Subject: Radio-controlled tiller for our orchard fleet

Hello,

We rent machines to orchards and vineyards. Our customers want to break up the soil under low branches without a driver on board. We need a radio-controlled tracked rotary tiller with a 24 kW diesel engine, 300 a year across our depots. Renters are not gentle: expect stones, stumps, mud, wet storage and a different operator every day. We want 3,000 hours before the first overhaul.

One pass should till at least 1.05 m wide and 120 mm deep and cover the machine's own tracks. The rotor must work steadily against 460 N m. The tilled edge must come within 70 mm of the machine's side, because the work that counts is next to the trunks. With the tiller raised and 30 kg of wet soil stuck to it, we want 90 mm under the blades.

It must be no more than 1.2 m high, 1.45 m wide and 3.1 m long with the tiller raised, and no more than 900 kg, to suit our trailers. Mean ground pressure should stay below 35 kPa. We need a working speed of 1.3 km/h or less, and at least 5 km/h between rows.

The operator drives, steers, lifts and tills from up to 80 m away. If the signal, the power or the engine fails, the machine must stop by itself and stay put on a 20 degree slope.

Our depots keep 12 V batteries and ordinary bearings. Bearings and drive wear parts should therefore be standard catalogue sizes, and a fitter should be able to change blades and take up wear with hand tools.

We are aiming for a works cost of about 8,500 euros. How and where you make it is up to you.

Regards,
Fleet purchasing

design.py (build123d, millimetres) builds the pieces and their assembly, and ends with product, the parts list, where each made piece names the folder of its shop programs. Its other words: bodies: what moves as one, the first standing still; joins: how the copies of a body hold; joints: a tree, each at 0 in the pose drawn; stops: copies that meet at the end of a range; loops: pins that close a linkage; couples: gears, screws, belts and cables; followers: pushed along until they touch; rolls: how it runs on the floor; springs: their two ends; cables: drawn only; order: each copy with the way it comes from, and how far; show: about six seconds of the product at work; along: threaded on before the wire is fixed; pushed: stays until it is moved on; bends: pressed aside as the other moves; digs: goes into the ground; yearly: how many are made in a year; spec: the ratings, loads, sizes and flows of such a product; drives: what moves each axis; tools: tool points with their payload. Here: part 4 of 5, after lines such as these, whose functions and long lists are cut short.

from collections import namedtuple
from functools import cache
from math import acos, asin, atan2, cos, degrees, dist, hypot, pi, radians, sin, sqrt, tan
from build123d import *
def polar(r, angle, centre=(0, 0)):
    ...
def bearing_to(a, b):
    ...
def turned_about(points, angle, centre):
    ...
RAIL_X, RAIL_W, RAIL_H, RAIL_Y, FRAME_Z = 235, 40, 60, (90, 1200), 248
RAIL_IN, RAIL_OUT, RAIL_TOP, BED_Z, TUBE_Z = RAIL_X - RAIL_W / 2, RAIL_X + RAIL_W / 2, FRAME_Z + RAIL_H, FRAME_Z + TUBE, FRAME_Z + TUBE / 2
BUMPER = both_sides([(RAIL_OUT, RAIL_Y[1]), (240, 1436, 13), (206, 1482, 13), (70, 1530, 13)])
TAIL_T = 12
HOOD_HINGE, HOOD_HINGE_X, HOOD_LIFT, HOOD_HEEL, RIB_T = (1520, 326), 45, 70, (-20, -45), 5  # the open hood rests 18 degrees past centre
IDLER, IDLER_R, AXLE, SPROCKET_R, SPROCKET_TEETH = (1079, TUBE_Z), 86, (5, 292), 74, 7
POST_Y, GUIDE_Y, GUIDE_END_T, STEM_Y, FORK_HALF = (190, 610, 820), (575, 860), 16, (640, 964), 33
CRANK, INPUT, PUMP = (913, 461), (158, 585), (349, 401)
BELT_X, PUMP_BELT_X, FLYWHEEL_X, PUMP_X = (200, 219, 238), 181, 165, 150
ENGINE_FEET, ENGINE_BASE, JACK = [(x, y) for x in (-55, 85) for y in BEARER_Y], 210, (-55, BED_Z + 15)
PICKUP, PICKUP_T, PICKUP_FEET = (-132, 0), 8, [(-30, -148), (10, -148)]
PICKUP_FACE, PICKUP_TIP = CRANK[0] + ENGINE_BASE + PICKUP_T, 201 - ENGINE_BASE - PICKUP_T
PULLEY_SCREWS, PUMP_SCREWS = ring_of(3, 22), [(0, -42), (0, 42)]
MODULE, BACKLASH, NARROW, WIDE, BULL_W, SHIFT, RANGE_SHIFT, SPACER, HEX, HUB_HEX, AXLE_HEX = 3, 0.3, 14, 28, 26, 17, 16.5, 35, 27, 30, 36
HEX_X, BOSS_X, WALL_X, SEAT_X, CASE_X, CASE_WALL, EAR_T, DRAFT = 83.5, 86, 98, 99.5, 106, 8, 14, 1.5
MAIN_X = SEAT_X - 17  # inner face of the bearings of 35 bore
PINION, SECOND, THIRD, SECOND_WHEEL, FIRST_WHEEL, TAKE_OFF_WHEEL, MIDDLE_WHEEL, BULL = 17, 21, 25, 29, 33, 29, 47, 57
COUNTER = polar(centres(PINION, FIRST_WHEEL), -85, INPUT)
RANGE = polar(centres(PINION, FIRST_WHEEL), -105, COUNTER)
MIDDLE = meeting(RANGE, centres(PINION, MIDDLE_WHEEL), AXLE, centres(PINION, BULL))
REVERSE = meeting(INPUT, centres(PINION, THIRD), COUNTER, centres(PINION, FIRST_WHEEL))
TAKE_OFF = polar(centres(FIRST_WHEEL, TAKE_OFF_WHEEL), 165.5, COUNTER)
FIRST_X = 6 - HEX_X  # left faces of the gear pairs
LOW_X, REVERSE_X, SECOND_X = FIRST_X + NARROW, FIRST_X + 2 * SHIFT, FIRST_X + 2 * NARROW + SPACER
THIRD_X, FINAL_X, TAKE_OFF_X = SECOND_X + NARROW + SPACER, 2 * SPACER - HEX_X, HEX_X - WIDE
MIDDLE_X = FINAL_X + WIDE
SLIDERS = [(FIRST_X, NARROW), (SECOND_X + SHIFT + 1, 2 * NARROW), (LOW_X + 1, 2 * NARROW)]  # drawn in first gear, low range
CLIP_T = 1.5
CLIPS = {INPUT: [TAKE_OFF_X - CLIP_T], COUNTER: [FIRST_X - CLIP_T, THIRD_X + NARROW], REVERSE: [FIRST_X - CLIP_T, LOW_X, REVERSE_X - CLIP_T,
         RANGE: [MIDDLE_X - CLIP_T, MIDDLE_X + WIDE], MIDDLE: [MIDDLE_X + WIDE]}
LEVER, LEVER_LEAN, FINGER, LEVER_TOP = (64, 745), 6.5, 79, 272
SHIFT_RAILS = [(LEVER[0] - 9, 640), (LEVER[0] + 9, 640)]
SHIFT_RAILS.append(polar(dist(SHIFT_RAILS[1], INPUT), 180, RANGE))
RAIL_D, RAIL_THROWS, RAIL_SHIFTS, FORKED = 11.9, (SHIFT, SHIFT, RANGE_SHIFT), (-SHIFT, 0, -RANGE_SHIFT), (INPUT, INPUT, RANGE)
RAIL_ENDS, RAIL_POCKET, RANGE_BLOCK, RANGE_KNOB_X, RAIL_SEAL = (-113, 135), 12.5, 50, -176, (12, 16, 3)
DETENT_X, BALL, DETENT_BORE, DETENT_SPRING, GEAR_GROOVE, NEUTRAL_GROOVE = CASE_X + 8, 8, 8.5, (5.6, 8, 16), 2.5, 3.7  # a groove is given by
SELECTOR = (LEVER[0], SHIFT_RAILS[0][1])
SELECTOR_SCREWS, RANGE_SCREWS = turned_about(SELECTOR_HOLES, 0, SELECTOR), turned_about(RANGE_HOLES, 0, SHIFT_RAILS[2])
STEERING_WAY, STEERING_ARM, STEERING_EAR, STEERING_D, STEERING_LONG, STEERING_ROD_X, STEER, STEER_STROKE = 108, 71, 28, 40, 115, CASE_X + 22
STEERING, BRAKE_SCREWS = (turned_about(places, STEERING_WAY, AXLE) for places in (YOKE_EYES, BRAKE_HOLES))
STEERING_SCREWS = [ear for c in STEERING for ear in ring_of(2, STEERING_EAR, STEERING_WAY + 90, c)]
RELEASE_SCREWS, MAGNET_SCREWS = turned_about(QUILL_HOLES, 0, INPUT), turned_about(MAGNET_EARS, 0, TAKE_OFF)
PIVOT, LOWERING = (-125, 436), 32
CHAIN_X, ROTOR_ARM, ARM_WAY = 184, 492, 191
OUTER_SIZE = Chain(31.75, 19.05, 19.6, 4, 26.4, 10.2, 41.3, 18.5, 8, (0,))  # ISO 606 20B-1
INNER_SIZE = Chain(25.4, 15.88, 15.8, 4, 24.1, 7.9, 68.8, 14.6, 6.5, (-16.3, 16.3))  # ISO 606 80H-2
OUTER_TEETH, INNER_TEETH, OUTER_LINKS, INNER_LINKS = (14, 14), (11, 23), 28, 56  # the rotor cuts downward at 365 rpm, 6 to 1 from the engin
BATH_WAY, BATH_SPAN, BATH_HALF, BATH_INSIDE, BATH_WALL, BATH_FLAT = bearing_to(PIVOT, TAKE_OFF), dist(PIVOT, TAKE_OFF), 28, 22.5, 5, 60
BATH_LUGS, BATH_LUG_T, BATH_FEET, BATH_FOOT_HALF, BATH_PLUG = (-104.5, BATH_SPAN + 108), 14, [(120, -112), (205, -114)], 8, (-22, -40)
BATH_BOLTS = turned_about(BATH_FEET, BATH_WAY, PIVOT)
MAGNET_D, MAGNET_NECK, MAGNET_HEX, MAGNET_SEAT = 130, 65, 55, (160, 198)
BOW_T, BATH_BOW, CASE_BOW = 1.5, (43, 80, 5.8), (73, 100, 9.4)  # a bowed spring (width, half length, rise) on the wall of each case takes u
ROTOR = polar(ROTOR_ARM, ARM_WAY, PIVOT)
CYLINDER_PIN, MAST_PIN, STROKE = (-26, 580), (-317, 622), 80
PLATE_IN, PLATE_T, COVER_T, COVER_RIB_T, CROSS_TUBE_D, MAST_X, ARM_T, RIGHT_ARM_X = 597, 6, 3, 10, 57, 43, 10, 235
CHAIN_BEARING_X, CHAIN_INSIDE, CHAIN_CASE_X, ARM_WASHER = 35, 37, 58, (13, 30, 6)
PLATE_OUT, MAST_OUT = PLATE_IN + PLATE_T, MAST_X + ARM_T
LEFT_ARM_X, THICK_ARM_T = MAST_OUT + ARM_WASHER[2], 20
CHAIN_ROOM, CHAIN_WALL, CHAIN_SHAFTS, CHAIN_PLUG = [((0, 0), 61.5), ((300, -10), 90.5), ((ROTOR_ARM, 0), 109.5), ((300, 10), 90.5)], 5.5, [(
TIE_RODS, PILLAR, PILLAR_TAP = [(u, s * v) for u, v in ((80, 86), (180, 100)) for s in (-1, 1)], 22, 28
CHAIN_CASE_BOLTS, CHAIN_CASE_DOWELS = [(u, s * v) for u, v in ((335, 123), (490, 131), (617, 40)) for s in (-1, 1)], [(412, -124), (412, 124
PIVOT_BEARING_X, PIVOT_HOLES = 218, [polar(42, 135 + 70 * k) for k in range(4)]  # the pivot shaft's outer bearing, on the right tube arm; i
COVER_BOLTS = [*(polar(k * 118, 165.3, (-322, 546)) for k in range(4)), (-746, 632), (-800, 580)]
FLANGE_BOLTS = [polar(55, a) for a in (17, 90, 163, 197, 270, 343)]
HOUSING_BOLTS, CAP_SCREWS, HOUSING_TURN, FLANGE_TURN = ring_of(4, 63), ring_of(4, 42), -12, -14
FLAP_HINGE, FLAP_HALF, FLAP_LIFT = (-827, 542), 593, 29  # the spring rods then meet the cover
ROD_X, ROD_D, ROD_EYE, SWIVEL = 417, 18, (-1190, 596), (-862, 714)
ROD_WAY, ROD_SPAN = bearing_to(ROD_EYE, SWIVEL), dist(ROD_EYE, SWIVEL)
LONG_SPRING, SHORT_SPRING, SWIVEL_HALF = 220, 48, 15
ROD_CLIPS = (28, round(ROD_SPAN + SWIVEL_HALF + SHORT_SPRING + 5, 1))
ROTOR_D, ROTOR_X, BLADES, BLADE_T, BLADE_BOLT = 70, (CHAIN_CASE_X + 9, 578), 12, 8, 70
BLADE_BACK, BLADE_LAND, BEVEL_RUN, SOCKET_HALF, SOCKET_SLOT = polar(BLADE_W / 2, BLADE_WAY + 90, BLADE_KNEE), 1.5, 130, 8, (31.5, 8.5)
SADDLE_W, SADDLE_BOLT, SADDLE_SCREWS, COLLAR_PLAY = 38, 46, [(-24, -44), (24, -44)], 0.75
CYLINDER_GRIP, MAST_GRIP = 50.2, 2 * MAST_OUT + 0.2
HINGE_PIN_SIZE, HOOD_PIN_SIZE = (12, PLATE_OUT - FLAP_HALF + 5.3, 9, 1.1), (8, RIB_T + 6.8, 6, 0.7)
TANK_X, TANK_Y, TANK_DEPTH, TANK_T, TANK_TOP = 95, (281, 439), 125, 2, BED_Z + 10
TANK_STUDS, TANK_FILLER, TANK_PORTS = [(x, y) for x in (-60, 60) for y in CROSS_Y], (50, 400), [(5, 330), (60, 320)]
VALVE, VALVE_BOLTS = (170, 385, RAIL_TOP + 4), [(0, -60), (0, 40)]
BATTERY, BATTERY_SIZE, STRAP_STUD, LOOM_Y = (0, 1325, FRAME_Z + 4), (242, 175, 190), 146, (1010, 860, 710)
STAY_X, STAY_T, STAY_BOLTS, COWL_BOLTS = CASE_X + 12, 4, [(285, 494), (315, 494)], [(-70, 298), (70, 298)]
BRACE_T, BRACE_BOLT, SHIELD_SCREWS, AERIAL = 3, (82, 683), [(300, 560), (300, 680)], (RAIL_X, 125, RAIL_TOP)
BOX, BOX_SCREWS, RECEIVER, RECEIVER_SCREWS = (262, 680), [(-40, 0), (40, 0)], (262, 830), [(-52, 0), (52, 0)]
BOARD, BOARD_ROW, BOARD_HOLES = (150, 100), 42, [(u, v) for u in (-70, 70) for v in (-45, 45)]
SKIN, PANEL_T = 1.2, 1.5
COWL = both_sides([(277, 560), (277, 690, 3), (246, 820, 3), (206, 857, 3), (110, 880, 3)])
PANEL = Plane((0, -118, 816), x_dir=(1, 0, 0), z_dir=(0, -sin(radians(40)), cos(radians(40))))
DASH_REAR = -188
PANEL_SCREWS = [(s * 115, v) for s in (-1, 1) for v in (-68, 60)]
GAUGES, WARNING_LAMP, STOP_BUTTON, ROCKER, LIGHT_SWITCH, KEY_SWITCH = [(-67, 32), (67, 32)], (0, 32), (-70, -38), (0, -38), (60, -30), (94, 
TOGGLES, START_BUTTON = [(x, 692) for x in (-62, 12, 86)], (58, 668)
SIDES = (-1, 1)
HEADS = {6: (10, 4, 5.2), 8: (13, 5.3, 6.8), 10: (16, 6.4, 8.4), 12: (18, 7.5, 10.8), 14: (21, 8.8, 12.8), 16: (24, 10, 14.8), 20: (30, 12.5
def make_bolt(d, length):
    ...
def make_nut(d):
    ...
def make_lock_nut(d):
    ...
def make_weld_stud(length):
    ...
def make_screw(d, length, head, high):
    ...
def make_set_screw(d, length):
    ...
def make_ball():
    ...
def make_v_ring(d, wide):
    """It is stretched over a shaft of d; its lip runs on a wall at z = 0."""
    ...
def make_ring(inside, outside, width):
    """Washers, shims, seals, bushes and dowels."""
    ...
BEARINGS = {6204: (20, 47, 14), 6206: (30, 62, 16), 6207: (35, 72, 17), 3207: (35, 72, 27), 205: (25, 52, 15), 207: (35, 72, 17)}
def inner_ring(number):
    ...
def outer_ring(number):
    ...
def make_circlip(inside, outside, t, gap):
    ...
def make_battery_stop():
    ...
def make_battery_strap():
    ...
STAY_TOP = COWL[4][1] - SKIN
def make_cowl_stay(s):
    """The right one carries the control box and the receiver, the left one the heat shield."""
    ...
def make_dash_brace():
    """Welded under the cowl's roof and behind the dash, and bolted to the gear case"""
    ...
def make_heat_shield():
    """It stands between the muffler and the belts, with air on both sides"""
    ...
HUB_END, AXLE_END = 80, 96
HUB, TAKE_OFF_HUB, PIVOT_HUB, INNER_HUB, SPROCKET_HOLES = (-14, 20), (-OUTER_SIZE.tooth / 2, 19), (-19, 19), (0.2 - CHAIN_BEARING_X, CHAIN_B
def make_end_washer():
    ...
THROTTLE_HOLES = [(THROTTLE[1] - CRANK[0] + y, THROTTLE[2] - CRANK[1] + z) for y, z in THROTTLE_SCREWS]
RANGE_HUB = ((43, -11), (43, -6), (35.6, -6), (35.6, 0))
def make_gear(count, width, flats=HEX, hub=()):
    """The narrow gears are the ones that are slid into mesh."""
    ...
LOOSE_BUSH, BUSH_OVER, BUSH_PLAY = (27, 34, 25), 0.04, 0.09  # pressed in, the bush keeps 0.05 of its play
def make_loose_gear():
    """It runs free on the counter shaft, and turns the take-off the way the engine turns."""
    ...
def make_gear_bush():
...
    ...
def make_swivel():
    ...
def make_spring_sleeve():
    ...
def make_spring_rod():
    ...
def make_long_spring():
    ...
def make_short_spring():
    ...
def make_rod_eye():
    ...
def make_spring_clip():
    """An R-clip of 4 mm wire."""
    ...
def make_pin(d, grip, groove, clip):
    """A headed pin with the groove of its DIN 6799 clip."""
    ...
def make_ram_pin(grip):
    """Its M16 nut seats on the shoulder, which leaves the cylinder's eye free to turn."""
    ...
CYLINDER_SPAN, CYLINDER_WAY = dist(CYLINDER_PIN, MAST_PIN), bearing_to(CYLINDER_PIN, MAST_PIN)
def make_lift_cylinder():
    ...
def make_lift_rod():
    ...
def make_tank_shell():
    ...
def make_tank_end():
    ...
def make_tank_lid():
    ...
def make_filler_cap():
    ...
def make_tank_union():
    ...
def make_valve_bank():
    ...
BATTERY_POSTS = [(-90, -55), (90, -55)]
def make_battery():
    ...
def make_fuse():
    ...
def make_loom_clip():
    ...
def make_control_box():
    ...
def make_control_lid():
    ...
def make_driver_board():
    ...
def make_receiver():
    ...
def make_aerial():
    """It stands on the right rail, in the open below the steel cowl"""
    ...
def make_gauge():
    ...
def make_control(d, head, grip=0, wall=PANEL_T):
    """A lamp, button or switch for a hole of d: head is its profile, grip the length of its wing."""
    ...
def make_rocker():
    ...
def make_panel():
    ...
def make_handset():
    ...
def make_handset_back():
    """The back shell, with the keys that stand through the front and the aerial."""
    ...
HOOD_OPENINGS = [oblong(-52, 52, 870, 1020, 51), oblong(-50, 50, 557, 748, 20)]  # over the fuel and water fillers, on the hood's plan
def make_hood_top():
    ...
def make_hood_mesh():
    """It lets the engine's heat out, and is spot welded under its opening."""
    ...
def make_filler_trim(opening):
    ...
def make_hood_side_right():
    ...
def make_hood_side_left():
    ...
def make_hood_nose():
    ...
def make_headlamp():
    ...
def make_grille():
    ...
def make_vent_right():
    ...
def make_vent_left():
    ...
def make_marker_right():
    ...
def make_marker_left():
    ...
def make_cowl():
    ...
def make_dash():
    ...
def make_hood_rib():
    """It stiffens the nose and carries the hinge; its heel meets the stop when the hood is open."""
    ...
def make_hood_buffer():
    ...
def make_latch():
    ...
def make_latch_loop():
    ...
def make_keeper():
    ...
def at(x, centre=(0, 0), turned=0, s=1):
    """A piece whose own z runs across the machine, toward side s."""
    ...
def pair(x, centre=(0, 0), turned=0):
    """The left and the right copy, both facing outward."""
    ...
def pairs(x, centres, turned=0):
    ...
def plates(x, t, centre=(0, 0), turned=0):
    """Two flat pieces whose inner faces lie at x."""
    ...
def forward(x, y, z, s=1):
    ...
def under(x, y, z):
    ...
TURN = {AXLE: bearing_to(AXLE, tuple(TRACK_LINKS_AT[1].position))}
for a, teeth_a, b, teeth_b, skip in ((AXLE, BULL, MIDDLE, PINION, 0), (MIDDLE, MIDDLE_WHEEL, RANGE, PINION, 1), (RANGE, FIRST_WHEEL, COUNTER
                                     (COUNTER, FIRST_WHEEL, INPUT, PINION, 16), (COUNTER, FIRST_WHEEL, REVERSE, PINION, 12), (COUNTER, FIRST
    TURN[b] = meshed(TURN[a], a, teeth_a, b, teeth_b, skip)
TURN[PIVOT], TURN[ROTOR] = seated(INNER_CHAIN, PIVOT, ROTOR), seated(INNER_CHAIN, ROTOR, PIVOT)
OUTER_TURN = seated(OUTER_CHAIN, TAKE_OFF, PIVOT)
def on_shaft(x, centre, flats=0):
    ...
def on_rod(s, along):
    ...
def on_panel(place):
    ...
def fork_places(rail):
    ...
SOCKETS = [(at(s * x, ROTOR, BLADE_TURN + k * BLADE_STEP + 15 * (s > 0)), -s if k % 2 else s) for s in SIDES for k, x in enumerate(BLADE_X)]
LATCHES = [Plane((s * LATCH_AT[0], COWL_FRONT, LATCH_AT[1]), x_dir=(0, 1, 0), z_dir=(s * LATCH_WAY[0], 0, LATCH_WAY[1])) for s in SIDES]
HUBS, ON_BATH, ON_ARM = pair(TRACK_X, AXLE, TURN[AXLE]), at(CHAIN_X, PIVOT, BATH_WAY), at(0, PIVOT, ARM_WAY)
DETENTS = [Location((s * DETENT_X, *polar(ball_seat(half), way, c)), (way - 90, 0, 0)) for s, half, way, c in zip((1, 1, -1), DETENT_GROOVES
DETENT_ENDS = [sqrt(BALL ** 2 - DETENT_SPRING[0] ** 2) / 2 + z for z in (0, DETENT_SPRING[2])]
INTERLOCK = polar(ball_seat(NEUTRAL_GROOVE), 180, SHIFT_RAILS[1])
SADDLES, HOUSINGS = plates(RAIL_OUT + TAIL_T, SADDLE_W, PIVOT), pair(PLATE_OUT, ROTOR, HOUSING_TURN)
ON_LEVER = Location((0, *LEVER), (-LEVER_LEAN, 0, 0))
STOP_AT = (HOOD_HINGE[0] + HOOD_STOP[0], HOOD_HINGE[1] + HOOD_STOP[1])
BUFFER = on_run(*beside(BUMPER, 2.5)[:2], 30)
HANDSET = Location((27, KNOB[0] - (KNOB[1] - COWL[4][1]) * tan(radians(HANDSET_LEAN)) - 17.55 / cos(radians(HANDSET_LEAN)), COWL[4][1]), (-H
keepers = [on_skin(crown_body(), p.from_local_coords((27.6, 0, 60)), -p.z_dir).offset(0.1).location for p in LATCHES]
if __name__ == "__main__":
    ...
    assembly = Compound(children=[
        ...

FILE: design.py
        *[on_shaft(*place) * make_gear(THIRD, NARROW) for place in ((SLIDERS[1][0] + NARROW, INPUT, 4), (THIRD_X, COUNTER), (REVERSE_X, REVERSE, 1))],  # Gear 25
        on_shaft(SECOND_X, COUNTER, 1) * make_gear(SECOND_WHEEL, NARROW),  # Gear 29-1
        on_shaft(FIRST_X, COUNTER) * make_gear(FIRST_WHEEL, NARROW),  # Gear 33-1
        on_shaft(SLIDERS[2][0], RANGE) * make_gear(FIRST_WHEEL, NARROW, HEX, RANGE_HUB),  # Range gear-1
        *[on_shaft(x, c) * make_gear(PINION, WIDE) for x, c in ((TAKE_OFF_X, INPUT), (MIDDLE_X, RANGE), (FINAL_X, MIDDLE))],  # Wide pinion
        on_shaft(TAKE_OFF_X - 0.2, COUNTER) * make_loose_gear(),  # Loose gear-1
        at(HEX_X - LOOSE_BUSH[2] - 0.2, COUNTER) * make_gear_bush(),  # Gear bush-1
        on_shaft(MAIN_X - WIDE, TAKE_OFF) * make_gear(TAKE_OFF_WHEEL, WIDE, AXLE_HEX),  # Takeoff gear-1
        on_shaft(TAKE_OFF_CLIP, TAKE_OFF, 0.5) * make_circlip(37.5, 47, TAKE_OFF_CLIP_T, 6),  # Takeoff circlip-1
        on_shaft(MIDDLE_X, MIDDLE) * make_gear(MIDDLE_WHEEL, WIDE),  # Middle gear-1
        *[at(x, c) * make_gear_spacer() for x, c in (*((x + NARROW, COUNTER) for x in (LOW_X, SECOND_X)), (-HEX_X, MIDDLE), (SPACER - HEX_X, MIDDLE))],  # Gear spacer
        *[on_shaft(x, c, 0.5) * make_circlip(28.6, 36, CLIP_T, 5) for c in CLIPS for x in CLIPS[c]],  # Gear circlip
        *[on_shaft(x, c) * make_circlip(28.6, 36, CLIP_T, 5) for x, c in ((MAGNET_SEAT[1], TAKE_OFF), (PIVOT_BEARING_X + BEARINGS[6206][2], PIVOT))],  # Gear circlip
        on_shaft(-BULL_W / 2, AXLE) * make_bull_gear(),  # Bull gear-1
        *[on_shaft(-DOG_LONG / 2, AXLE) * Pos(*c) * make_ring(0, 12, DOG_LONG) for c in DOGS],  # Dog pin
        *[p * make_half_shaft() for p in pair(0, AXLE, TURN[AXLE])],  # Half shaft
        *[p * make_steering_sleeve() for p in pair(0, AXLE, TURN[AXLE])],  # Steering sleeve
        *[p * make_brake_ring() for p in pair(0, AXLE, STEERING_WAY)],  # Brake ring
        *[p * make_bolt(8, 35) for p in pairs(CASE_X, BRAKE_SCREWS)],  # Brake screw
        *[at(x, AXLE, STEERING_WAY) * make_steering_yoke() for x in (-GROOVE_X - 12.2, GROOVE_X + 0.2)],  # Steering yoke
        *[p * make_steering_rod() for p in pairs(GROOVE_X + 12.2, STEERING)],  # Steering rod
        *[p * under(0, 0, 0) * make_bolt(8, 25) for p in pairs(GROOVE_X + 0.2, STEERING)],  # Yoke screw
        *[p * make_steering_cylinder() for p in pairs(CASE_X, STEERING, STEERING_WAY + 90)],  # Steering cylinder
        *[p * make_screw(8, 20, 13, 8) for p in pairs(CASE_X + 10, STEERING_SCREWS)],  # Steering screw
        *[p * outer_ring(6207) for p in pair(MAIN_X, AXLE) + pairs(CHAIN_BEARING_X, (PIVOT, ROTOR))],  # Main bearing
        *[p * inner_ring(6207) for p in pair(MAIN_X, AXLE) + pairs(CHAIN_BEARING_X, (PIVOT, ROTOR))],  # Main race
        *[p * make_ring(35, 62, 5) for p in pair(CASE_X - 5, AXLE) + pairs(CHAIN_CASE_X - 5, (PIVOT, ROTOR))[1:] + [at(CASE_X - 5, TAKE_OFF)]],  # Main seal
        at(-CHAIN_CASE_X, PIVOT) * make_ring(0, 62, 5),  # Sealing cap-1
        *[at(x, c) * make_shift_rail() for x, c in zip(RAIL_SHIFTS, SHIFT_RAILS[:2])],  # Shift rail
        at(RAIL_SHIFTS[2], SHIFT_RAILS[2]) * make_range_rail(),  # Range rail-1
        *[p * make_shift_fork(0) for p in fork_places(0)],  # Long fork
        *[p * make_shift_fork(1) for p in fork_places(1) + fork_places(2)[:1]],  # Short fork
        *[forward(x + SHIFT, *c, -1) * make_shift_gate() for x, c in zip(RAIL_SHIFTS, SHIFT_RAILS[:2])],  # Shift gate
        *[at(RAIL_SHIFTS[2] + stop, SHIFT_RAILS[2]) * make_circlip(9, 18.5, 1.1, 7.6) for stop in RAIL_STOPS],  # Rail clip
        *[at(x, SHIFT_RAILS[2]) * make_ring(*RAIL_SEAL) for x in (1 - CASE_X - RANGE_BLOCK, CASE_X - RAIL_SEAL[2] - 1)],  # Rail seal
        at(CASE_X, SELECTOR) * make_selector_block(),  # Selector block-1
        at(-CASE_X, SELECTOR) * make_rail_cap(),  # Rail cap-1
        at(-CASE_X, SHIFT_RAILS[2]) * make_range_block(),  # Range block-1
        *[at(-CASE_X - RANGE_BLOCK, c, 0, -1) * make_screw(6, 60, 10, 6) for c in RANGE_SCREWS],  # Block screw
        *[p * make_screw(6, 40, 10, 6) for p in pairs(CASE_X + CAP_HIGH, SELECTOR_SCREWS)],  # Selector screw
        *[p * make_ball() for p in DETENTS],  # Detent ball
        *[p * Pos(0, 0, DETENT_ENDS[0]) * make_detent_spring() for p in DETENTS],  # Detent spring
        *[p * Pos(0, 0, DETENT_ENDS[1] + 10) * make_set_screw(10, 10) for p in DETENTS],  # Detent screw
        Pos(DETENT_X, *INTERLOCK) * make_ball(),  # Interlock ball-1
        Pos(DETENT_X, SELECTOR[0], SELECTOR[1] + SELECTOR_EDGE[3]) * make_set_screw(10, 20),  # Interlock plug-1
        ON_LEVER * make_gear_lever(),  # Gear lever-1
        ON_LEVER * Pos(0, 0, -FINGER) * make_lever_ball(),  # Lever ball-1
        Pos(0, *LEVER) * make_lever_boot(),  # Lever boot-1
        ON_LEVER * Pos(0, 0, LEVER_TOP - 17) * make_knob(),  # Knob-1
        at(RANGE_KNOB_X + RAIL_SHIFTS[2], SHIFT_RAILS[2], 0, -1) * make_knob(),  # Range knob-1
        at(CASE_X, TAKE_OFF) * make_magnet_coil(),  # Clutch coil-1
        on_shaft(0, TAKE_OFF) * make_magnet_clutch(),  # Tiller clutch-1
        *[at(CASE_X + 8, c) * make_bolt(6, 20) for c in MAGNET_SCREWS],  # Coil screw

        at(CHAIN_X, TAKE_OFF, OUTER_TURN, -1) * make_chain_wheel(OUTER_SIZE, OUTER_TEETH[0], MAGNET_HEX, TAKE_OFF_HUB),  # Takeoff chain wheel-1
        at(CHAIN_X - TAKE_OFF_HUB[0], TAKE_OFF) * make_circlip(52, 64, 2, 7),  # Wheel circlip-1
        on_shaft(CHAIN_X, PIVOT) * make_chain_wheel(OUTER_SIZE, OUTER_TEETH[1], HUB_HEX, PIVOT_HUB),  # Pivot chain wheel-1
        at(0, PIVOT) * make_pivot_spacer(),  # Pivot spacer-1
        at(PIVOT_BEARING_X, PIVOT) * outer_ring(6206),  # Pivot bearing-1
        at(PIVOT_BEARING_X, PIVOT) * inner_ring(6206),  # Pivot race-1
        ON_ARM * make_pivot_housing(),  # Pivot housing-1
        *[ON_ARM * Pos(*c, RIGHT_ARM_X + ARM_T) * make_screw(8, 25, 13, 8) for c in PIVOT_HOLES],  # Pivot screw
        ON_BATH * make_chain_bath(-1),  # Chain pan-1
        ON_BATH * make_chain_bath(1),  # Chain lid-1
        *[ON_BATH * forward(u, BATH_LUG_T, 0) * make_screw(8, 25, 13, 8) for u in BATH_LUGS],  # Lid screw
        *[at(CASE_X, c) * make_bath_spacer() for c in BATH_BOLTS],  # Pan spacer
        *[ON_BATH * Pos(*c, BATH_FOOT_HALF) * make_bolt(10, 100) for c in BATH_FEET],  # Pan bolt
        ON_BATH * under(*BATH_PLUG, -BATH_HALF) * make_bolt(12, 12),  # Pan plug-1
        at(CHAIN_X - BATH_HALF, TAKE_OFF, 0, -1) * make_v_ring(MAGNET_NECK, 7),  # Clutch seal-1
        at(CHAIN_X - BATH_HALF, PIVOT, 0, -1) * make_v_ring(35, 6),  # Pivot seal-1
        at(CHAIN_X + BATH_HALF, PIVOT) * make_v_ring(38, 6),  # Spacer seal-1
        ON_BATH * BOW_SEATS[0] * make_chain_bow(BATH_BOW),  # Chain bow-1
        ON_ARM * BOW_SEATS[1] * make_chain_bow(CASE_BOW),  # Wide chain bow-1
        on_shaft(0, PIVOT) * make_chain_wheel(INNER_SIZE, INNER_TEETH[0], AXLE_HEX, INNER_HUB),  # Small chain wheel-1
        on_shaft(0, ROTOR) * make_chain_wheel(INNER_SIZE, INNER_TEETH[1], AXLE_HEX, INNER_HUB),  # Large chain wheel-1
        *[p * Pos(0, 0, HUB[1]) * make_end_washer() for p in HUBS],  # End washer
        *[p * Pos(0, 0, HUB[1] + 6) * make_bolt(12, 25) for p in HUBS],  # End bolt
        at(CHAIN_X) * make_chain(OUTER_SIZE, OUTER_CHAIN),  # Takeoff chain-1
        at(0) * make_chain(INNER_SIZE, INNER_CHAIN),  # Rotor chain-1
        on_shaft(0, PIVOT) * make_pivot_shaft(),  # Pivot shaft-1
        on_shaft(0, ROTOR) * make_rotor_shaft(),  # Rotor shaft-1
        *[p * make_chain_case() for p in pair(0, PIVOT, ARM_WAY)],  # Chain case
        *[at(10, on_arm(*c)) * make_screw(8, 30, 13, 8) for c in CHAIN_CASE_BOLTS[::2]],  # Chain case screw
        *[at(10 + SHOE_T, on_arm(*c)) * make_screw(8, 45, 13, 8) for c in CHAIN_CASE_BOLTS[1::2]],  # Shoe screw
        *[at(-10 - SHOE_T * (c[1] > 0), on_arm(*c), ARM_WAY, -1) * make_lock_nut(8) for c in CHAIN_CASE_BOLTS],  # Chain case nut
        *[at(-9, on_arm(*c)) * make_ring(0, 8, 18) for c in CHAIN_CASE_DOWELS],  # Chain case dowel
        *[p * make_case_shoe() for p in plates(10, SHOE_T, PIVOT, ARM_WAY)],  # Case shoe
        *[p * make_bolt(16, 16) for p in pair(CHAIN_CASE_X, on_arm(*CHAIN_PLUG))],  # Chain case plug
        *[p * make_mast_plate() for p in plates(MAST_X, ARM_T)],  # Mast plate
        *[at(-LEFT_ARM_X, on_arm(*c)) * make_ring(*ARM_WASHER) for c in TIE_RODS],  # Arm washer
        at(-LEFT_ARM_X - THICK_ARM_T, PIVOT, ARM_WAY) * make_thick_tube_arm(),  # Thick tube arm-1
        at(RIGHT_ARM_X, PIVOT, ARM_WAY) * make_tube_arm(),  # Tube arm-1
        *[at(MAST_OUT, on_arm(*c)) * make_arm_spacer() for c in TIE_RODS],  # Arm spacer
        *[at(-LEFT_ARM_X - THICK_ARM_T, on_arm(*c), 0, -1) * make_bolt(12, 150) for c in TIE_RODS],  # Tie bolt
        *[at(RIGHT_ARM_X + ARM_T, on_arm(*c)) * make_bolt(12, 30) for c in TIE_RODS],  # Arm bolt
        at(-LEFT_ARM_X - 2, PIVOT, 0, -1) * make_cross_tube(LEFT_ARM_X),  # Long cross tube-1
        at(RIGHT_ARM_X + 2, PIVOT) * make_cross_tube(RIGHT_ARM_X),  # Short cross tube-1
        *[p * make_tube_collar() for p in pair(RAIL_OUT + TAIL_T + SADDLE_W + COLLAR_PLAY, PIVOT)],  # Tube collar

        *[p * make_tube_flange() for p in pair(PLATE_IN - 10, PIVOT, FLANGE_TURN)],  # Tube flange
        *[p * make_pivot_saddle() for p in SADDLES],  # Pivot saddle
        *[p * make_pivot_cap() for p in SADDLES],  # Pivot cap
        *[at(s * RAIL_OUT, (PIVOT[0] + u, PIVOT[1] + v), 0, -s) * make_bolt(12, 35) for s in SIDES for u, v in SADDLE_SCREWS],  # Saddle bolt
        *[p * forward(s * SADDLE_BOLT, 26, SADDLE_W / 2) * make_bolt(12, 45) for p in SADDLES for s in SIDES],  # Cap bolt
        *[p * forward(0, 40, SADDLE_W / 2) * make_grease_nipple() for p in SADDLES],  # Grease nipple
        at(0, CYLINDER_PIN, CYLINDER_WAY) * make_lift_cylinder(),  # Lift cylinder-1
        at(0, MAST_PIN, CYLINDER_WAY) * make_lift_rod(),  # Lift rod-1
        at(-CYLINDER_GRIP / 2, CYLINDER_PIN, 0, -1) * make_ram_pin(CYLINDER_GRIP),  # Cylinder pin-1
        at(-MAST_GRIP / 2, MAST_PIN, 0, -1) * make_ram_pin(MAST_GRIP),  # Mast pin-1
        *[at(grip / 2, c) * make_lock_nut(16) for grip, c in ((CYLINDER_GRIP, CYLINDER_PIN), (MAST_GRIP, MAST_PIN))],  # Pin nut

        *[p * make_side_plate() for p in plates(PLATE_IN, PLATE_T)],  # Side plate
        at(0) * make_tiller_cover(),  # Tiller cover-1
        *[p * make_cover_rib() for p in plates(PLATE_IN - COVER_RIB_T, COVER_RIB_T)],  # Cover rib
        *[p * make_bolt(10, 16) for p in pairs(PLATE_OUT, COVER_BOLTS)],  # Cover bolt
        *[p * make_bolt(10, 30) for p in pairs(PLATE_OUT, turned_about(FLANGE_BOLTS, FLANGE_TURN, PIVOT))],  # Flange bolt
        *[p * under(0, 0, 0) * make_lock_nut(10) for p in pairs(PLATE_IN - 10, turned_about(FLANGE_BOLTS, FLANGE_TURN, PIVOT))],  # Flange nut
        *[p * make_bearing_housing() for p in HOUSINGS],  # Bearing housing
        *[p * Pos(*c, 10) * make_bolt(10, 30) for p in HOUSINGS for c in HOUSING_BOLTS],  # Housing bolt
        *[p * under(*c, -PLATE_T) * make_lock_nut(10) for p in HOUSINGS for c in HOUSING_BOLTS],  # Housing nut
        *[p * Pos(0, 0, -5) * make_ring(40, 52, 7) for p in HOUSINGS],  # Rotor seal
        *[p * Pos(0, 0, 5) * outer_ring(6206) for p in HOUSINGS],  # Rotor bearing
        *[p * Pos(0, 0, 5) * inner_ring(6206) for p in HOUSINGS],  # Rotor race
        *[p * Pos(0, 0, 21) * make_bearing_cap() for p in HOUSINGS],  # Bearing cap
        *[p * Pos(*c, 26) * make_bolt(6, 16) for p in HOUSINGS for c in CAP_SCREWS],  # Cap screw
        *[p * make_rotor_tube() for p in pair(0, ROTOR)],  # Rotor tube
        *[p * make_rotor_hub() for p in pair(0, ROTOR, TURN[ROTOR])],  # Rotor hub
        *[p * make_rotor_stub() for p in pair(ROTOR_X[1], ROTOR)],  # Rotor stub
        *[p * make_guard_disc() for p in pair(ROTOR_X[1] - 4, ROTOR)],  # Guard disc
        *[p * make_blade_socket() for p, _ in SOCKETS],  # Blade socket
        *[p * make_blade(hand) for p, hand in SOCKETS if hand < 0],  # Left blade
        *[p * make_blade(hand) for p, hand in SOCKETS if hand > 0],  # Right blade
        *[p * Rot(180 * (k >= BLADES), 0, 0) * Pos(BLADE_BOLT, 0, SOCKET_HALF) * make_bolt(10, 30) for k, (p, _) in enumerate(SOCKETS)],  # Blade bolt
        *[p * Rot(180 * (k < BLADES), 0, 0) * Pos(BLADE_BOLT, 0, SOCKET_HALF) * make_lock_nut(10) for k, (p, _) in enumerate(SOCKETS)],  # Blade nut

        at(0) * make_flap(),  # Flap-1
        *[at(x) * make_flap_cheek() for x in (-FLAP_HALF, FLAP_HALF - 5)],  # Flap cheek
        *[p * make_pin(*HINGE_PIN_SIZE) for p in pair(PLATE_OUT, FLAP_HINGE)],  # Hinge pin
        *[p * make_circlip(9, 18.5, 1.1, 7.6) for p in pair(FLAP_HALF - 6.4, FLAP_HINGE)],  # Hinge clip
        *[at(s * ROD_X + e * 26.5) * make_cover_ear() for e in SIDES for s in SIDES],  # Cover ear
        *[at(s * ROD_X + e * 31.3) * make_flap_ear() for e in SIDES for s in SIDES],  # Flap ear
        *[on_rod(s, 0) * make_spring_rod() for s in SIDES],  # Spring rod
        *[at(s * ROD_X, ROD_EYE) * make_rod_eye() for s in SIDES],  # Rod eye
        *[at(s * ROD_X - 34.3, ROD_EYE, 0, -1) * make_bolt(12, 90) for s in SIDES],  # Eye bolt
        *[at(s * ROD_X + 34.3, ROD_EYE) * make_lock_nut(12) for s in SIDES],  # Eye nut
        *[on_rod(s, ROD_SPAN) * make_swivel() for s in SIDES],  # Swivel
        *[on_rod(s, ROD_SPAN - SWIVEL_HALF) * make_spring_sleeve() for s in SIDES],  # Spring sleeve
        *[at(s * ROD_X + e * 11, SWIVEL, 0, e) * make_ring(0, 12, 24) for e in SIDES for s in SIDES],  # Swivel pin
        *[on_rod(s, ROD_CLIPS[0] + 5) * make_long_spring() for s in SIDES],  # Long spring
        *[on_rod(s, ROD_SPAN + SWIVEL_HALF) * make_short_spring() for s in SIDES],  # Short spring
        *[on_rod(s, z) * make_ring(21, 37, 3) for z in (ROD_CLIPS[0] + 2, ROD_CLIPS[1] - 5) for s in SIDES],  # Rod washer
        *[on_rod(s, z) * make_spring_clip() for z in ROD_CLIPS for s in SIDES],  # Spring clip

        at(0, (0, BED_Z)) * make_tank_shell(),  # Tank shell-1
        *[p * make_tank_end() for p in plates(TANK_X, TANK_T, (0, BED_Z))],  # Tank end
        Pos(0, 0, BED_Z) * make_tank_lid(),  # Tank lid-1
        *[Pos(*c, BED_Z) * make_weld_stud(20) for c in TANK_STUDS],  # Tank stud
        *[Pos(*c, TANK_TOP) * make_lock_nut(6) for c in TANK_STUDS],  # Tank nut
        Pos(*TANK_FILLER, TANK_TOP) * make_filler_cap(),  # Filler cap-1
        *[Pos(*c, TANK_TOP) * make_tank_union() for c in TANK_PORTS],  # Tank union
        Pos(VALVE) * make_valve_bank(),  # Valve bank-1
        *[Pos(VALVE) * under(*c, -4) * make_bolt(8, 16) for c in VALVE_BOLTS],  # Valve screw
        Pos(BATTERY) * make_battery(),  # Battery-1
        Pos(BATTERY) * make_battery_strap(),  # Battery strap-1
        *[Pos(BATTERY) * Pos(0, s * (BATTERY_SIZE[1] / 2 + 8.3)) * make_battery_stop() for s in SIDES],  # Battery stop
        *[Pos(BATTERY) * Pos(s * STRAP_STUD, 0) * make_weld_stud(12) for s in SIDES],  # Strap stud
        *[Pos(BATTERY) * Pos(s * STRAP_STUD, 0, 2) * make_lock_nut(6) for s in SIDES],  # Strap nut
        Pos(BATTERY) * Pos(*BATTERY_POSTS[1], BATTERY_SIZE[2]) * make_fuse(),  # Fuse-1
        *[Pos(RAIL_X, y, RAIL_TOP) * make_loom_clip() for y in LOOM_Y],  # Loom clip
        at(STAY_X, BOX) * make_control_box(),  # Control box-1
        at(STAY_X, BOX) * make_control_lid(),  # Control lid-1
        at(STAY_X + 11, BOX) * make_driver_board(),  # Driver board-1
        *[at(STAY_X + 12.6, BOX) * Pos(*c) * make_screw(3, 8, 5.6, 2.4) for c in BOARD_HOLES],  # Board screw
        at(STAY_X, RECEIVER) * make_receiver(),  # Receiver-1
        Pos(AERIAL) * make_weld_stud(12),  # Aerial stud-1
        Pos(AERIAL) * make_aerial(),  # Aerial-1
        *[at(STAY_X + 3, c) * Pos(*u) * make_screw(4, 8, 8, 3.1) for c, screws in ((BOX, BOX_SCREWS), (RECEIVER, RECEIVER_SCREWS)) for u in screws],  # Box screw

        Location() * make_cowl_stay(-1),  # Cowl stay left-1
        Location() * make_cowl_stay(1),  # Cowl stay right-1
        *[p * make_bolt(8, 12) for p in pairs(STAY_X, STAY_BOLTS)],  # Stay bolt
        Location() * make_heat_shield(),  # Heat shield-1
        *[at(-STAY_X - PANEL_T, c, 0, -1) * make_bolt(6, 12) for c in SHIELD_SCREWS],  # Shield screw
        Location() * make_cowl(),  # Cowl-1
        *[Pos(*c, COWL[4][1]) * make_ring(6.4, 18, 1.6) for c in COWL_BOLTS],  # Cowl washer
        *[Pos(*c, COWL[4][1] + 1.6) * make_bolt(6, 12) for c in COWL_BOLTS],  # Cowl screw
        *[under(*c, STAY_TOP - STAY_T) * make_nut(6) for c in COWL_BOLTS],  # Cowl nut
        Location() * make_dash(),  # Dash-1
        *[p * make_dash_brace() for p in plates(CASE_X, BRACE_T)],  # Dash brace
        *[p * make_bolt(8, 16) for p in pair(CASE_X + BRACE_T, BRACE_BOLT)],  # Brace bolt
        PANEL.location * make_panel(),  # Panel-1
        *[on_panel(c) * make_screw(4.2, 13, 8, 3.5) for c in PANEL_SCREWS],  # Panel screw
        on_panel(GAUGES[0]) * make_gauge(),  # Voltmeter-1
        on_panel(GAUGES[1]) * make_gauge(),  # Temperature gauge-1
        on_panel(WARNING_LAMP) * make_control(22, ((29, 0), (29, 5), (26, 5), (26, 14, 5))),  # Warning lamp-1
        on_panel(STOP_BUTTON) * make_control(22, ((29, 0), (29, 6), (22, 6), (22, 12), (38, 12), (38, 22, 4))),  # Stop button-1
        on_panel(ROCKER) * make_rocker(),  # Rocker switch-1
        on_panel(LIGHT_SWITCH) * make_control(22, ((34, 0), (34, 6), (28, 12)), 28),  # Light switch-1
        on_panel(KEY_SWITCH) * Rot(0, 0, 80) * make_control(22, ((34, 0), (34, 14), (30, 17)), 28),  # Key switch-1
        *[forward(x, DASH_REAR, z, -1) * make_control(12, ((19, 0), (19, 4), (12, 6), (7, 22, 3)), 0, SKIN) for x, z in TOGGLES],  # Toggle switch
        forward(START_BUTTON[0], DASH_REAR, START_BUTTON[1], -1) * make_control(16, ((20, 0), (20, 4), (12, 4), (12, 16), (27, 16), (27, 25, 3)), 0, SKIN),  # Start button-1
        HANDSET * make_handset(),  # Handset-1
        HANDSET * make_handset_back(),  # Handset back-1
        *[p.location * make_latch() for p in LATCHES],  # Latch
        *[p.location * Pos(-22, 0, 8) * make_latch_loop() for p in LATCHES],  # Latch loop
        *[p * make_keeper() for p in keepers],  # Latch keeper
        Location() * make_hood_top(),  # Hood top-1
        Location() * make_hood_mesh(),  # Hood mesh-1
        Location() * make_filler_trim(HOOD_OPENINGS[0]),  # Fuel trim-1
        Location() * make_filler_trim(HOOD_OPENINGS[1]),  # Water trim-1
        Location() * make_hood_side_left(),  # Hood side left-1
        Location() * make_hood_side_right(),  # Hood side right-1
        Location() * make_hood_nose(),  # Hood nose-1
        Location() * make_headlamp(),  # Headlamp-1
        Location() * make_grille(),  # Grille-1
        Location() * make_vent_left(),  # Vent left-1
        Location() * make_vent_right(),  # Vent right-1
        Location() * make_marker_left(),  # Marker left-1
        Location() * make_marker_right(),  # Marker right-1
        *[p * make_hood_rib() for p in plates(HOOD_HINGE_X + 6.5, RIB_T, HOOD_HINGE)],  # Hood rib
        *[p * make_screw(8, 16, 13, 8) for p in pair(HOOD_HINGE_X + 6, STOP_AT)],  # Hood stop
        *[p * under(0, 0, 0) * make_lock_nut(8) for p in pair(HOOD_HINGE_X, STOP_AT)],  # Stop nut
        *[p * under(0, 0, 0) * make_pin(*HOOD_PIN_SIZE) for p in pair(HOOD_HINGE_X, HOOD_HINGE)],  # Hood pin
        *[p * make_circlip(6, 12, 0.7, 5.2) for p in pair(HOOD_HINGE_X + HOOD_PIN_SIZE[1], HOOD_HINGE, 180)],  # Hood clip
        *[Location((s * BUFFER[0], BUFFER[1], RAIL_TOP), (0, 0, s * (bearing_to(*BUMPER[:2]) - 90))) * make_hood_buffer() for s in SIDES],  # Hood buffer
    ])


# ---------------------------------------------------------------- product
def of(name, *numbers):
    return [f"{name}-{k}" for k in numbers]


def every(name, count):
    return of(name, *range(1, count + 1))


def one(names, k=1):
    """Copy k of each of the pieces named."""
    return [f"{name}-{k}" for name in names.split(", ")]


def made(material, finish, names, **more):
    return {name: {"folder": name.lower().replace(" ", "_"), "material": material, "finish": finish, **more} for name in names.split(", ")}


def standard(size, names, **more):
    return {name: {"bought": size, **more} for name in names.split(", ")}


def unit(name, finish, grams, material="steel", **more):
    return {"bought": name, "finish": finish, "material": material, "grams": grams, **more}


PITCH = {3: 0.5, 4: 0.7, 6: 1, 8: 1.25, 10: 1.5, 12: 1.75, 14: 2, 16: 2, 18: 1.5, 24: 1.5}


def thread(d, a, b, male=False):
    return {"male": male, "d": d, "pitch": PITCH[d], "from": list(a), "to": list(b)}


def tapped(d, places, z0, z1):
    return [thread(d, (*c, z0), (*c, z1)) for c in places]


def joined(how, first, second):
    """Each of the longer list is joined to its share of the shorter one."""
    count = max(len(first), len(second))
    return [[first[k * len(first) // count], second[k * len(second) // count], how] for k in range(count)]


def hinge(name, on, centre, x=0, **more):
    return {"name": name, "type": "hinge", "on": on, "moves": name, "at": [x, *centre], "axis": [1, 0, 0], **more}


def slide(name, on, centre, travel, axis=(1, 0, 0), x=0, **more):
    return {"name": name, "type": "slide", "on": on, "moves": name, "at": [x, *centre], "axis": list(axis), "range": list(travel), **more}


def geared(follows, drive, ratio, wheel, pinion):
    return {"follows": follows, "drive": drive, "ratio": ratio, "between": [wheel, pinion]}


def belted(follows, drive, wheel, driver, belt):
    return {"follows": follows, "drive": drive, "between": [wheel, driver], "belt": belt}


LEFT, RIGHT, AHEAD, BEHIND, ABOVE, BELOW = [-1, 0, 0], [1, 0, 0], [0, 1, 0], [0, -1, 0], [0, 0, 1], [0, 0, -1]


def toward(angle):
    return [0, *polar(1, angle)]


def put(copies, way, travel):
    """One step for copies that don't touch each other."""
    return [{"put": copies, "from": list(way), "travel": travel}]


def led(copies, *path):
    """One step along several moves, given from the place outward."""
    return [{"put": copies, "path": [list(move) for move in path]}]


def each(copies, way, travel):
    return [step for copy in copies for step in put([copy], way, travel)]


def flanks(copies, travel, ways=(LEFT, RIGHT)):
    """The first half of the copies comes from the left, the second from the right."""
    return put(copies[:len(copies) // 2], ways[0], travel) + put(copies[len(copies) // 2:], ways[1], travel)


def rings(name, numbers, way, travel):
    return [step for k in numbers for step in put(one(f"{name} bearing, {name} race", k), way, travel)]


def group(name, steps, way, travel):
    return [{"group": name, "steps": steps}, *put(["@" + name], way, travel)]


def first(copy):
    return [{"put": [copy]}]


def wound(copies):
    return [{"put": [copy], "in_place": "wound"} for copy in copies]


BLACK, GREY, RED, INSIDE = "#17181b paint", "#33363b paint", "#e41f28 paint", (RIGHT, LEFT)
HANDS = ((1, "left", LEFT, RIGHT), (2, "right", RIGHT, LEFT))
ENGINE = "diesel motor ZS1130, single cylinder, 24 kW at 2200 rpm, with 12 V starter, flywheel generator and fuel solenoid"
PUMP_UNIT, MAGNET = "hydraulic gear pump, 6 mL a turn, two-bolt flange", "electromagnetic tooth clutch 12 V 55 W, 630 N m, hexagon bore 30"
LIFT_RAM, STEERING_RAM = "hydraulic cylinder 50/25 x 80 with pilot check valve", "spring-applied brake cylinder 28/12 x 15, pulls 2.9 kN, released by oil or by its towing screw"
RELEASE_RAM, THROTTLE_UNIT = "concentric hydraulic release cylinder with bearing, 14 cm2, 6 mm stroke", "linear actuator 12 V 10 W, 25 mm, with limit switches"
PICKUP_UNIT = "magnetic speed pickup M18 x 1.5 with lock nut"
FLANGE_UNIT, LATCH_UNIT, BOX_UNIT, HANDSET_UNIT = "piloted flange bearing unit UKFCX08 with adapter sleeve H2308, bore 35", "toggle latch 90 mm", "ABS enclosure IP65 with eight glands", "radio handset F21, 12 keys, 100 m"
SHAFT_BODIES = ("clutch", "counter shaft", "reverse shaft", "range shaft", "middle shaft", "takeoff")
SHAFT_COPIES = one("Input shaft, Counter shaft, Reverse shaft, Range shaft, Middle shaft, Takeoff shaft")
SHIFTS, RAIL_COPIES = ("first and reverse", "second and third", "low and high"), [*every("Shift rail", 2), "Range rail-1"]
TUBE_ARMS = one("Thick tube arm, Tube arm")
ROLLER_BODIES = [f"{hand} roller {k}" for hand in ("left", "right") for k in (1, 2, 3, 4)]
BLADE_COPIES = [f"{'Left' if hand < 0 else 'Right'} blade-{sum(h == hand for _, h in SOCKETS[:k + 1])}" for k, (_, hand) in enumerate(SOCKETS)]
RADIAL = [list(p.x_axis.direction) for p, _ in SOCKETS]

pieces = {
    **made("mild steel S235", BLACK, "Rail, Cross member, Engine bearer, Outrigger, Post, Track beam, Guide tube, Track skid, Battery tray, Hinge post, Hood rib, Pump bracket, "
           "Valve shelf, Belt post, Idler fork, Idler stem, Stem end, Tank shell, Tank end, Tank lid, Battery strap, Battery stop, Beam sleeve, Jack lug"),
    **made("mild steel S235", BLACK, "Guide end", threads=tapped(16, [(0, 0)], 0, GUIDE_END_T)),
    **made("structural steel S355", BLACK, "Tail plate, Gearbox mount, Cowl stay left, Cowl stay right, Rotor tube, Rotor hub, Rotor stub, Guard disc, Blade socket"),
    **made("structural steel S355", GREY, "Mast plate, Tube arm, Thick tube arm, Long cross tube, Short cross tube, Tube collar, Tube flange"),
    **made("mild steel S235", GREY, "Bumper, Side plate, Tiller cover, Cover rib, Flap, Flap cheek, Cover ear, Flap ear, Swivel, Spring sleeve, Arm spacer, Pan spacer, Rod eye, Spring rod, Bearing cap"),
    **made("cast iron", BLACK, "Roller hanger, Road wheel, Idler, Clutch drum"),
    **made("cast iron", GREY, "Chain case, Chain pan, Chain lid, Crank pulley"),
    **made("structural steel S355", GREY, "Pivot saddle, Pivot cap, Bearing housing, Pivot housing"),
    **made("cast iron", "#16222d paint", "Gear case left, Gear case right"),
    **made("cast iron", "#2b9fdc paint", "Clutch cover, Sight cover"),
    **made("cast iron", "#6f7174 paint", "Pump pulley"),
    **made("cast iron", "cast iron", "Pressure plate, Brake ring"),
    **made("case-hardening steel 16MnCr5", "steel", "Gear 17, Gear 21, Gear 25, Gear 29, Gear 33, Range gear, Wide pinion, Loose gear, Takeoff gear, Middle gear, Bull gear"),
    **made("alloy steel 42CrMo4", "steel", "Input shaft, Counter shaft, Reverse shaft, Range shaft, Middle shaft, Takeoff shaft, Half shaft, Pivot shaft, Rotor shaft, Steering sleeve, Shift rail"),
    **made("alloy steel 42CrMo4", "blackened steel", "Gear lever, Track sprocket, Takeoff chain wheel, Pivot chain wheel, Small chain wheel, Large chain wheel"),
    **made("wear steel 450 HB", "steel", "Long fork, Short fork"),
    **made("wear steel 450 HB", GREY, "Case shoe"),
    **made("alloy steel 42CrMo4", "zinc steel", "Range rail"),
    **made("mild steel S235", "blackened steel", "Selector block, Rail cap, Range block"),
    **made("phosphor bronze", "brass", "Gear bush"),
    **made("alloy steel 42CrMo4", "#2a2827 paint", "Left blade, Right blade"),
    **made("steel C45", "blackened steel", "Idler axle, Clutch quill"),
    **made("steel C45", "zinc steel", "Cylinder pin, Mast pin, Hinge pin, Hood pin"),
    **made("structural steel S355", "steel", "Steering yoke, Shift gate, Release plate, Release sleeve, Middle plate, Gear spacer"),
    **made("mild steel S235", "zinc steel", "End washer, Idler spacer, Pivot spacer"),
    **made("steel C45", "steel", "Roller axle", threads=[thread(16, (0, 0, s * AXLE_END), (0, 0, s * HUB_END), True) for s in SIDES]),
    **made("free-cutting steel 11SMnPb30", GREY, "Hub cap", threads=tapped(16, [(0, 0)], 0, 17)),
    **made("spring steel", "#55575c paint", "Long spring, Short spring, Clutch spring"),
    **made("spring steel", "steel", "Detent spring, Chain bow, Wide chain bow"),
    **made("steel DC01", RED, "Hood top, Hood mesh, Hood side left, Hood side right, Hood nose, Cowl, Dash, Dash brace, Panel"),
    **made("FR4", "#1f6b3a paint", "Driver board"),
    **made("stainless steel 304", "stainless steel", "Exhaust elbow, Heat shield"),
    **made("structural steel S355", BLACK, "Axle plate"),
    **made("mild steel S235", BLACK, "Pickup plate", threads=[thread(18, (PICKUP[0], ENGINE_BASE + PICKUP_T, PICKUP[1]), (PICKUP[0], ENGINE_BASE, PICKUP[1]))]),
    "Engine": unit(ENGINE, "#2b2c2e paint", 128000, "cast iron", threads=[*tapped(14, [(x, y - CRANK[0]) for x, y in ENGINE_FEET], BED_Z - CRANK[1], BED_Z - CRANK[1] + 26),
                   *(thread(6, (115, *c), (100, *c)) for c in THROTTLE_HOLES),
                   *(thread(8, (x, ENGINE_BASE, z), (x, ENGINE_BASE - 16, z)) for x, z in PICKUP_FEET)]),
    "Flywheel": unit(ENGINE, BLACK, 44000, "cast iron", threads=tapped(10, PULLEY_SCREWS, FLYWHEEL_X, FLYWHEEL_X - 22)),
    "Fuel tank": unit(ENGINE, BLACK, 5000), "Water hopper": unit(ENGINE, "#2b2c2e paint", 12000), "Muffler": unit(ENGINE, "#a9a9a6 paint", 3500),
    "Air cleaner": unit(ENGINE, BLACK, 2000), "Starter": unit(ENGINE, "zinc steel", 5500), "Governor pin": unit(ENGINE, "zinc steel", 10),
    "Throttle actuator": unit(THROTTLE_UNIT, "aluminium", 250), "Throttle rod": unit(THROTTLE_UNIT, "chrome", 25),
    "Speed pickup": unit(PICKUP_UNIT, "zinc steel", 100, threads=[thread(18, (0, 0, PICKUP_TIP), (0, 0, 30), True)]),
    "Pickup nut": unit(PICKUP_UNIT, "zinc steel", 25, threads=tapped(18, [(0, 0)], 0, 9)),
    "Track": unit("rubber track 200 x 72 x 39 with steel cores", "#4a4644 rubber", 26000, "rubber NR"),
    "Drive belt": unit("cogged V-belt XPB 2020", "black rubber", 380, "rubber CR"), "Pump belt": unit("cogged V-belt XPB 1510", "black rubber", 290, "rubber CR"),
    "Takeoff chain": unit(f"roller chain 20B-1, {OUTER_LINKS} links", "blackened steel", 3300), "Rotor chain": unit(f"heavy duplex roller chain 80H-2, {INNER_LINKS} links", "blackened steel", 8700),
    "Pump": unit(PUMP_UNIT, "aluminium", 2100, "aluminium", threads=tapped(8, PUMP_SCREWS, 0, -16)),
    "Pump shaft": unit(PUMP_UNIT, "steel", 140, threads=[thread(12, (0, 0, PUMP_BELT_X - PUMP_X + 22), (0, 0, PUMP_BELT_X - PUMP_X + 7), True)]),
    "Valve bank": unit("solenoid valve bank, 4 sections, 12 V 26 W, with restrictors, accumulator, unloading and relief valves at 14 MPa, and a reducer to 3.2 MPa in the clutch section",
                       "#1d3f57 paint", 9800, threads=tapped(8, VALVE_BOLTS, 0, 16)),
    "Lift cylinder": unit(LIFT_RAM, BLACK, 3600), "Lift rod": unit(LIFT_RAM, "chrome", 1700),
    "Steering cylinder": unit(STEERING_RAM, BLACK, 850), "Steering rod": unit(STEERING_RAM, "chrome", 90, threads=tapped(8, [(0, 0)], 0, 16)),
    "Release cylinder": unit(RELEASE_RAM, "aluminium", 450, "aluminium"), "Release piston": unit(RELEASE_RAM, "steel", 300),
    "Friction disc": unit("sintered clutch disc 132 x 90, hub with 23 splines", "#6b5340 paint", 600), "Dog pin": unit("hardened dowel pin ISO 8734 12 x 45, 60 HRC", "steel", 40),
    "Clutch coil": unit(MAGNET, "zinc steel", 1200), "Tiller clutch": unit(MAGNET, "steel", 3200),
    "Flange bearing": unit(FLANGE_UNIT, BLACK, 1400, "cast iron"), "Flange race": unit(FLANGE_UNIT, "steel", 500),
    "Filler cap": unit("breather filler cap M24 x 1.5", "yellow plastic", 40, "PA6", threads=[thread(24, (0, 0, 0), (0, 0, -10), True)]),
    "Tank union": unit("hose union M18 x 1.5 with dip tube and strainer", "zinc steel", 120, threads=[thread(18, (0, 0, 0), (0, 0, -10), True)]),
    "Grease nipple": unit("grease nipple M6, DIN 71412", "zinc steel", 4, threads=[thread(6, (0, 0, 0), (0, 0, -6), True)]),
    "Knob": unit("ball knob 35 x M8, DIN 319", "#d8202a plastic", 28, "bakelite", threads=tapped(8, [(0, 0)], 0, 18)),
    "Range knob": unit("ball knob 35 x M8, DIN 319, black", "black plastic", 28, "bakelite", threads=tapped(8, [(0, 0)], 0, 18)),
    "Breather": unit("breather filler plug M16 with splash baffle", "zinc steel", 60, threads=[thread(16, (0, 0, 0), (0, 0, -10), True)]),
    "Lever ball": unit("tapped steel ball 13 x M6, hardened", "steel", 7, threads=tapped(6, [(0, 0)], 5, -4)),
    "Battery": unit("starter battery 12 V 60 Ah, lead-acid", "black plastic", 15000, "PP"), "Fuse": unit("battery post clamp with 30 A fuse and cover", "red plastic", 90, "PA6"),
    "Loom clip": unit("cable clip, weld-on", BLACK, 11),
    "Control box": unit(BOX_UNIT, "grey plastic", 150, "ABS", threads=tapped(3, BOARD_HOLES, 11, 3)), "Control lid": unit(BOX_UNIT, "grey plastic", 60, "ABS"),
    "Receiver": unit("radio receiver 12 V 3 W, 12 relay outputs, open on loss of signal, aerial socket", "#f08a1c plastic", 220, "PA6"),
    "Aerial": unit("whip aerial 433 MHz with M6 base and coaxial lead", "black plastic", 45, "PA6", threads=tapped(6, [(0, 0)], 1, 14)),
    "Handset": unit(HANDSET_UNIT, "#f59a23 plastic", 90, "PA6"), "Handset back": unit(HANDSET_UNIT, "#34343a plastic", 190, "PA6"),
    "Voltmeter": unit("voltmeter 52 mm, 12 V", "black plastic", 90, "ABS"), "Temperature gauge": unit("coolant gauge 52 mm, 12 V", "black plastic", 90, "ABS"),
    "Warning lamp": unit("pilot lamp 22 mm, 12 V 0.3 W", "#e8242c plastic", 20, "PC"), "Stop button": unit("emergency stop button 22 mm, 12 V 20 A", "#e8424a plastic", 50, "PC"),
    "Rocker switch": unit("rocker switch 21 x 37 with thermal breaker, 12 V 10 A", "black plastic", 25, "PA6"), "Light switch": unit("rotary switch 22 mm, 12 V 10 A", "black plastic", 40, "PA6"),
    "Key switch": unit("key switch 22 mm, 12 V 30 A", "black plastic", 80, "PA6"), "Toggle switch": unit("booted toggle switch 12 mm, 12 V 10 A", "#d8202a plastic", 20, "PA6"),
    "Start button": unit("push button 16 mm, 12 V 5 A", "#3a3b40 plastic", 25, "PA6"),
    "Headlamp": unit("twin LED headlamp 12 V 24 W", "#7d8792 plastic", 650, "PC"), "Grille": unit("tractor grille", "black plastic", 200, "ABS"),
    **{f"Vent {hand}": unit(f"side vent, {hand}", "#35333a plastic", 65, "ABS") for hand in ("left", "right")},
    **{f"Marker {hand}": unit(f"amber LED marker lamp 12 V 1 W, {hand}", "#f5861a plastic", 40, "PC") for hand in ("left", "right")},
    "Latch": unit(LATCH_UNIT, "stainless steel", 45), "Latch loop": unit(LATCH_UNIT, "stainless steel", 15), "Latch keeper": unit("latch keeper, weld-on", "stainless steel", 10),
    **{name: unit("rubber edging 7 x 2.5, cut to length", "black rubber", 10, "rubber EPDM") for name in ("Fuel trim", "Water trim")},
    "Hood buffer": unit("clip-on rubber edge buffer", "black rubber", 12, "rubber EPDM"), "Lever boot": unit("rubber gear lever boot", "black rubber", 12, "rubber NBR"),
    "Shaft seal": unit("lip seal 25 x 40 x 6", "black rubber", 8, "rubber NBR"), "Main seal": unit("lip seal 35 x 62 x 5", "black rubber", 18, "rubber NBR"),
    "Rotor seal": unit("lip seal 40 x 52 x 7", "black rubber", 10, "rubber NBR"), "Sealing cap": unit("sealing cap 62 x 5", "black rubber", 22, "rubber NBR"),
    "Rail seal": unit("oil lip seal 12 x 16 x 3 for a sliding rod", "black rubber", 1, "rubber NBR"),
    **{name: unit(f"V-ring seal VA-{d}", "black rubber", grams, "rubber NBR") for name, d, grams in (("Clutch seal", 65, 7), ("Pivot seal", 35, 3), ("Spacer seal", 38, 3))},
    # The rings of the roller bearings are fitted apart, so that the case closes over the shafts without force
    "Shaft bearing": unit("roller bearing NJ205 E, outer ring with rollers", "steel", 100), "Shaft race": unit("roller bearing NJ205 E, separable inner ring", "steel", 38),
    "Takeoff bearing": unit("roller bearing NJ207 E, outer ring with rollers", "steel", 225), "Takeoff race": unit("roller bearing NJ207 E, separable inner ring", "steel", 80),
    "Main bearing": unit("ball bearing 6207", "steel", 200), "Main race": unit("ball bearing 6207", "steel", 90),
    **{f"{shaft} {ring}": unit("ball bearing 6206-2RS", "steel", grams) for shaft in ("Rotor", "Pivot") for ring, grams in (("bearing", 135), ("race", 65))},
    "Shim": unit("shim washer 25 x 33 x 1", "steel", 3), "Arm washer": unit("heavy washer DIN 7349 13 x 30 x 6", "zinc steel", 27),
    "Pump washer": unit("heavy washer DIN 6340 13 x 35 x 5", "blackened steel", 33), "Cowl washer": unit("large washer DIN 9021 6.4 x 18 x 1.6", "zinc steel", 3),
    **{name: unit(f"weld stud M6 x {length}, ISO 13918", "steel", 4, threads=[thread(6, (0, 0, length), (0, 0, 1), True)]) for name, length in (("Tank stud", 20), ("Strap stud", 12), ("Aerial stud", 12))},
    **{name: unit(f"weld nut M6, {metal}", metal, 3, metal, threads=tapped(6, [(0, 0)], 0, HEADS[6][2])) for name, metal in (("Cowl nut", "steel"), ("Exhaust nut", "stainless steel"))},
    **{f"{name} circlip": unit(f"circlip DIN 471 {d}", "blackened steel", grams, "spring steel", flexible=True) for name, d, grams in (("Gear", 30, 4), ("Drum", 35, 5), ("Takeoff", 40, 7), ("Wheel", 55, 13))},
    "Idler circlip": unit("circlip DIN 472 47", "blackened steel", 7, "spring steel", flexible=True),
    "Spring clip": unit("R-clip 4 mm, DIN 11024", "brass", 18, "spring steel", flexible=True),
    **{f"{wheel} {ring}": unit("ball bearing 6204-2RS", "steel", grams) for wheel in ("Roller", "Idler") for ring, grams in (("bearing", 72), ("race", 34))},
    "Cover bearing": unit("ball bearing 6204-2RS-C3", "steel", 106),
    **{f"Drum {ring}": unit("double-row ball bearing 3207-2RS-C3", "steel", grams) for ring, grams in (("bearing", 300), ("race", 140))},
    **standard("DIN6799 9", "Rail clip, Hinge clip"), **standard("DIN6799 6", "Hood clip"),
    **standard("ISO4017 M6x12", "Shield screw, Cowl screw, Exhaust screw"), **standard("ISO4017 M6x16", "Throttle screw, Cap screw"),
    **standard("ISO4017 M6x20", "Coil screw"), **standard("ISO4017 M6x20", "Clutch screw", finish="#2b9fdc paint"),
    **standard("ISO4017 M8x12", "Stay bolt"), **standard("ISO4017 M8x16", "Valve screw, Brace bolt"), **standard("ISO4017 M8x20", "Pump screw, Pickup screw"), **standard("ISO4017 M8x35", "Brake screw"),
    **standard("ISO4017 M10x16", "Cover bolt"), **standard("ISO4017 M8x25", "Yoke screw"), **standard("ISO4017 M10x30", "Flange bolt, Housing bolt, Blade bolt"), **standard("ISO4017 M10x65", "Keeper bolt"),
    **standard("ISO4017 M12x25", "Mount bolt, End bolt"), **standard("ISO4017 M12x35", "Saddle bolt"), **standard("ISO4017 M12x45", "Cap bolt"), **standard("ISO4017 M12x70", "Jack screw"),
    **standard("ISO4017 M12x90", "Hanger bolt, Eye bolt"), **standard("ISO4017 M12x150", "Tie bolt"), **standard("ISO4017 M12x30", "Arm bolt"), **standard("ISO4017 M14x30", "Engine bolt"),
    **standard("ISO4017 M16x16", "Oil plug, Chain case plug"), **standard("ISO4017 M16x120", "Tension screw"),
    **standard("ISO4026 M10x20", "Interlock plug"), **standard("ISO4017 M10x100", "Pan bolt"), **standard("ISO4017 M12x12", "Pan plug"),
    **standard("ISO4026 M10x10", "Detent screw"), **standard("ISO4026 M16x16", "Drain plug"), **standard("BALL 8", "Detent ball, Interlock ball"),
    **standard("ISO4762 M6x20", "Sight screw"), **standard("ISO4762 M6x40", "Selector screw"), **standard("ISO4762 M6x60", "Block screw"), **standard("ISO4762 M8x45", "Shoe screw"),
    **standard("ISO4762 M6x80", "Sleeve screw"), **standard("ISO4762 M8x16", "Hood stop"), **standard("ISO4762 M8x20", "Steering screw"),

    **standard("ISO4762 M8x25", "Case screw, Lid screw, Pivot screw"), **standard("ISO4762 M8x30", "Chain case screw, Release screw"), **standard("ISO4762 M10x40", "Pulley screw, Flange bearing bolt"),
    **standard("ISO7045 M3x8", "Board screw"), **standard("ISO7045 M4x8", "Box screw"), **standard("TAPPING 4.2x13", "Panel screw"),
    **standard("ISO7040 M6", "Tank nut, Strap nut"), **standard("ISO7040 M8", "Chain case nut, Stop nut"), **standard("ISO7040 M10", "Keeper nut, Flange nut, Housing nut, Blade nut, Flange bearing nut"),
    **standard("ISO7040 M12", "Hanger nut, Eye nut"), **standard("ISO7040 M16", "Idler nut, Pin nut"),
    **standard("ISO4032 M12", "Pump nut, Jack nut"), **standard("ISO4032 M16", "Tension nut"),
    **standard("ISO7089 M8", "Slot washer"), **standard("ISO7089 M10", "Keeper washer"), **standard("ISO7089 M14", "Engine washer"), **standard("ISO7089 M20", "Rod washer"),
    **standard("ISO2338 8x24", "Case dowel"), **standard("ISO2338 12x24", "Swivel pin"), **standard("ISO2338 8x18", "Chain case dowel"),
}

bodies = {
    "frame": [],
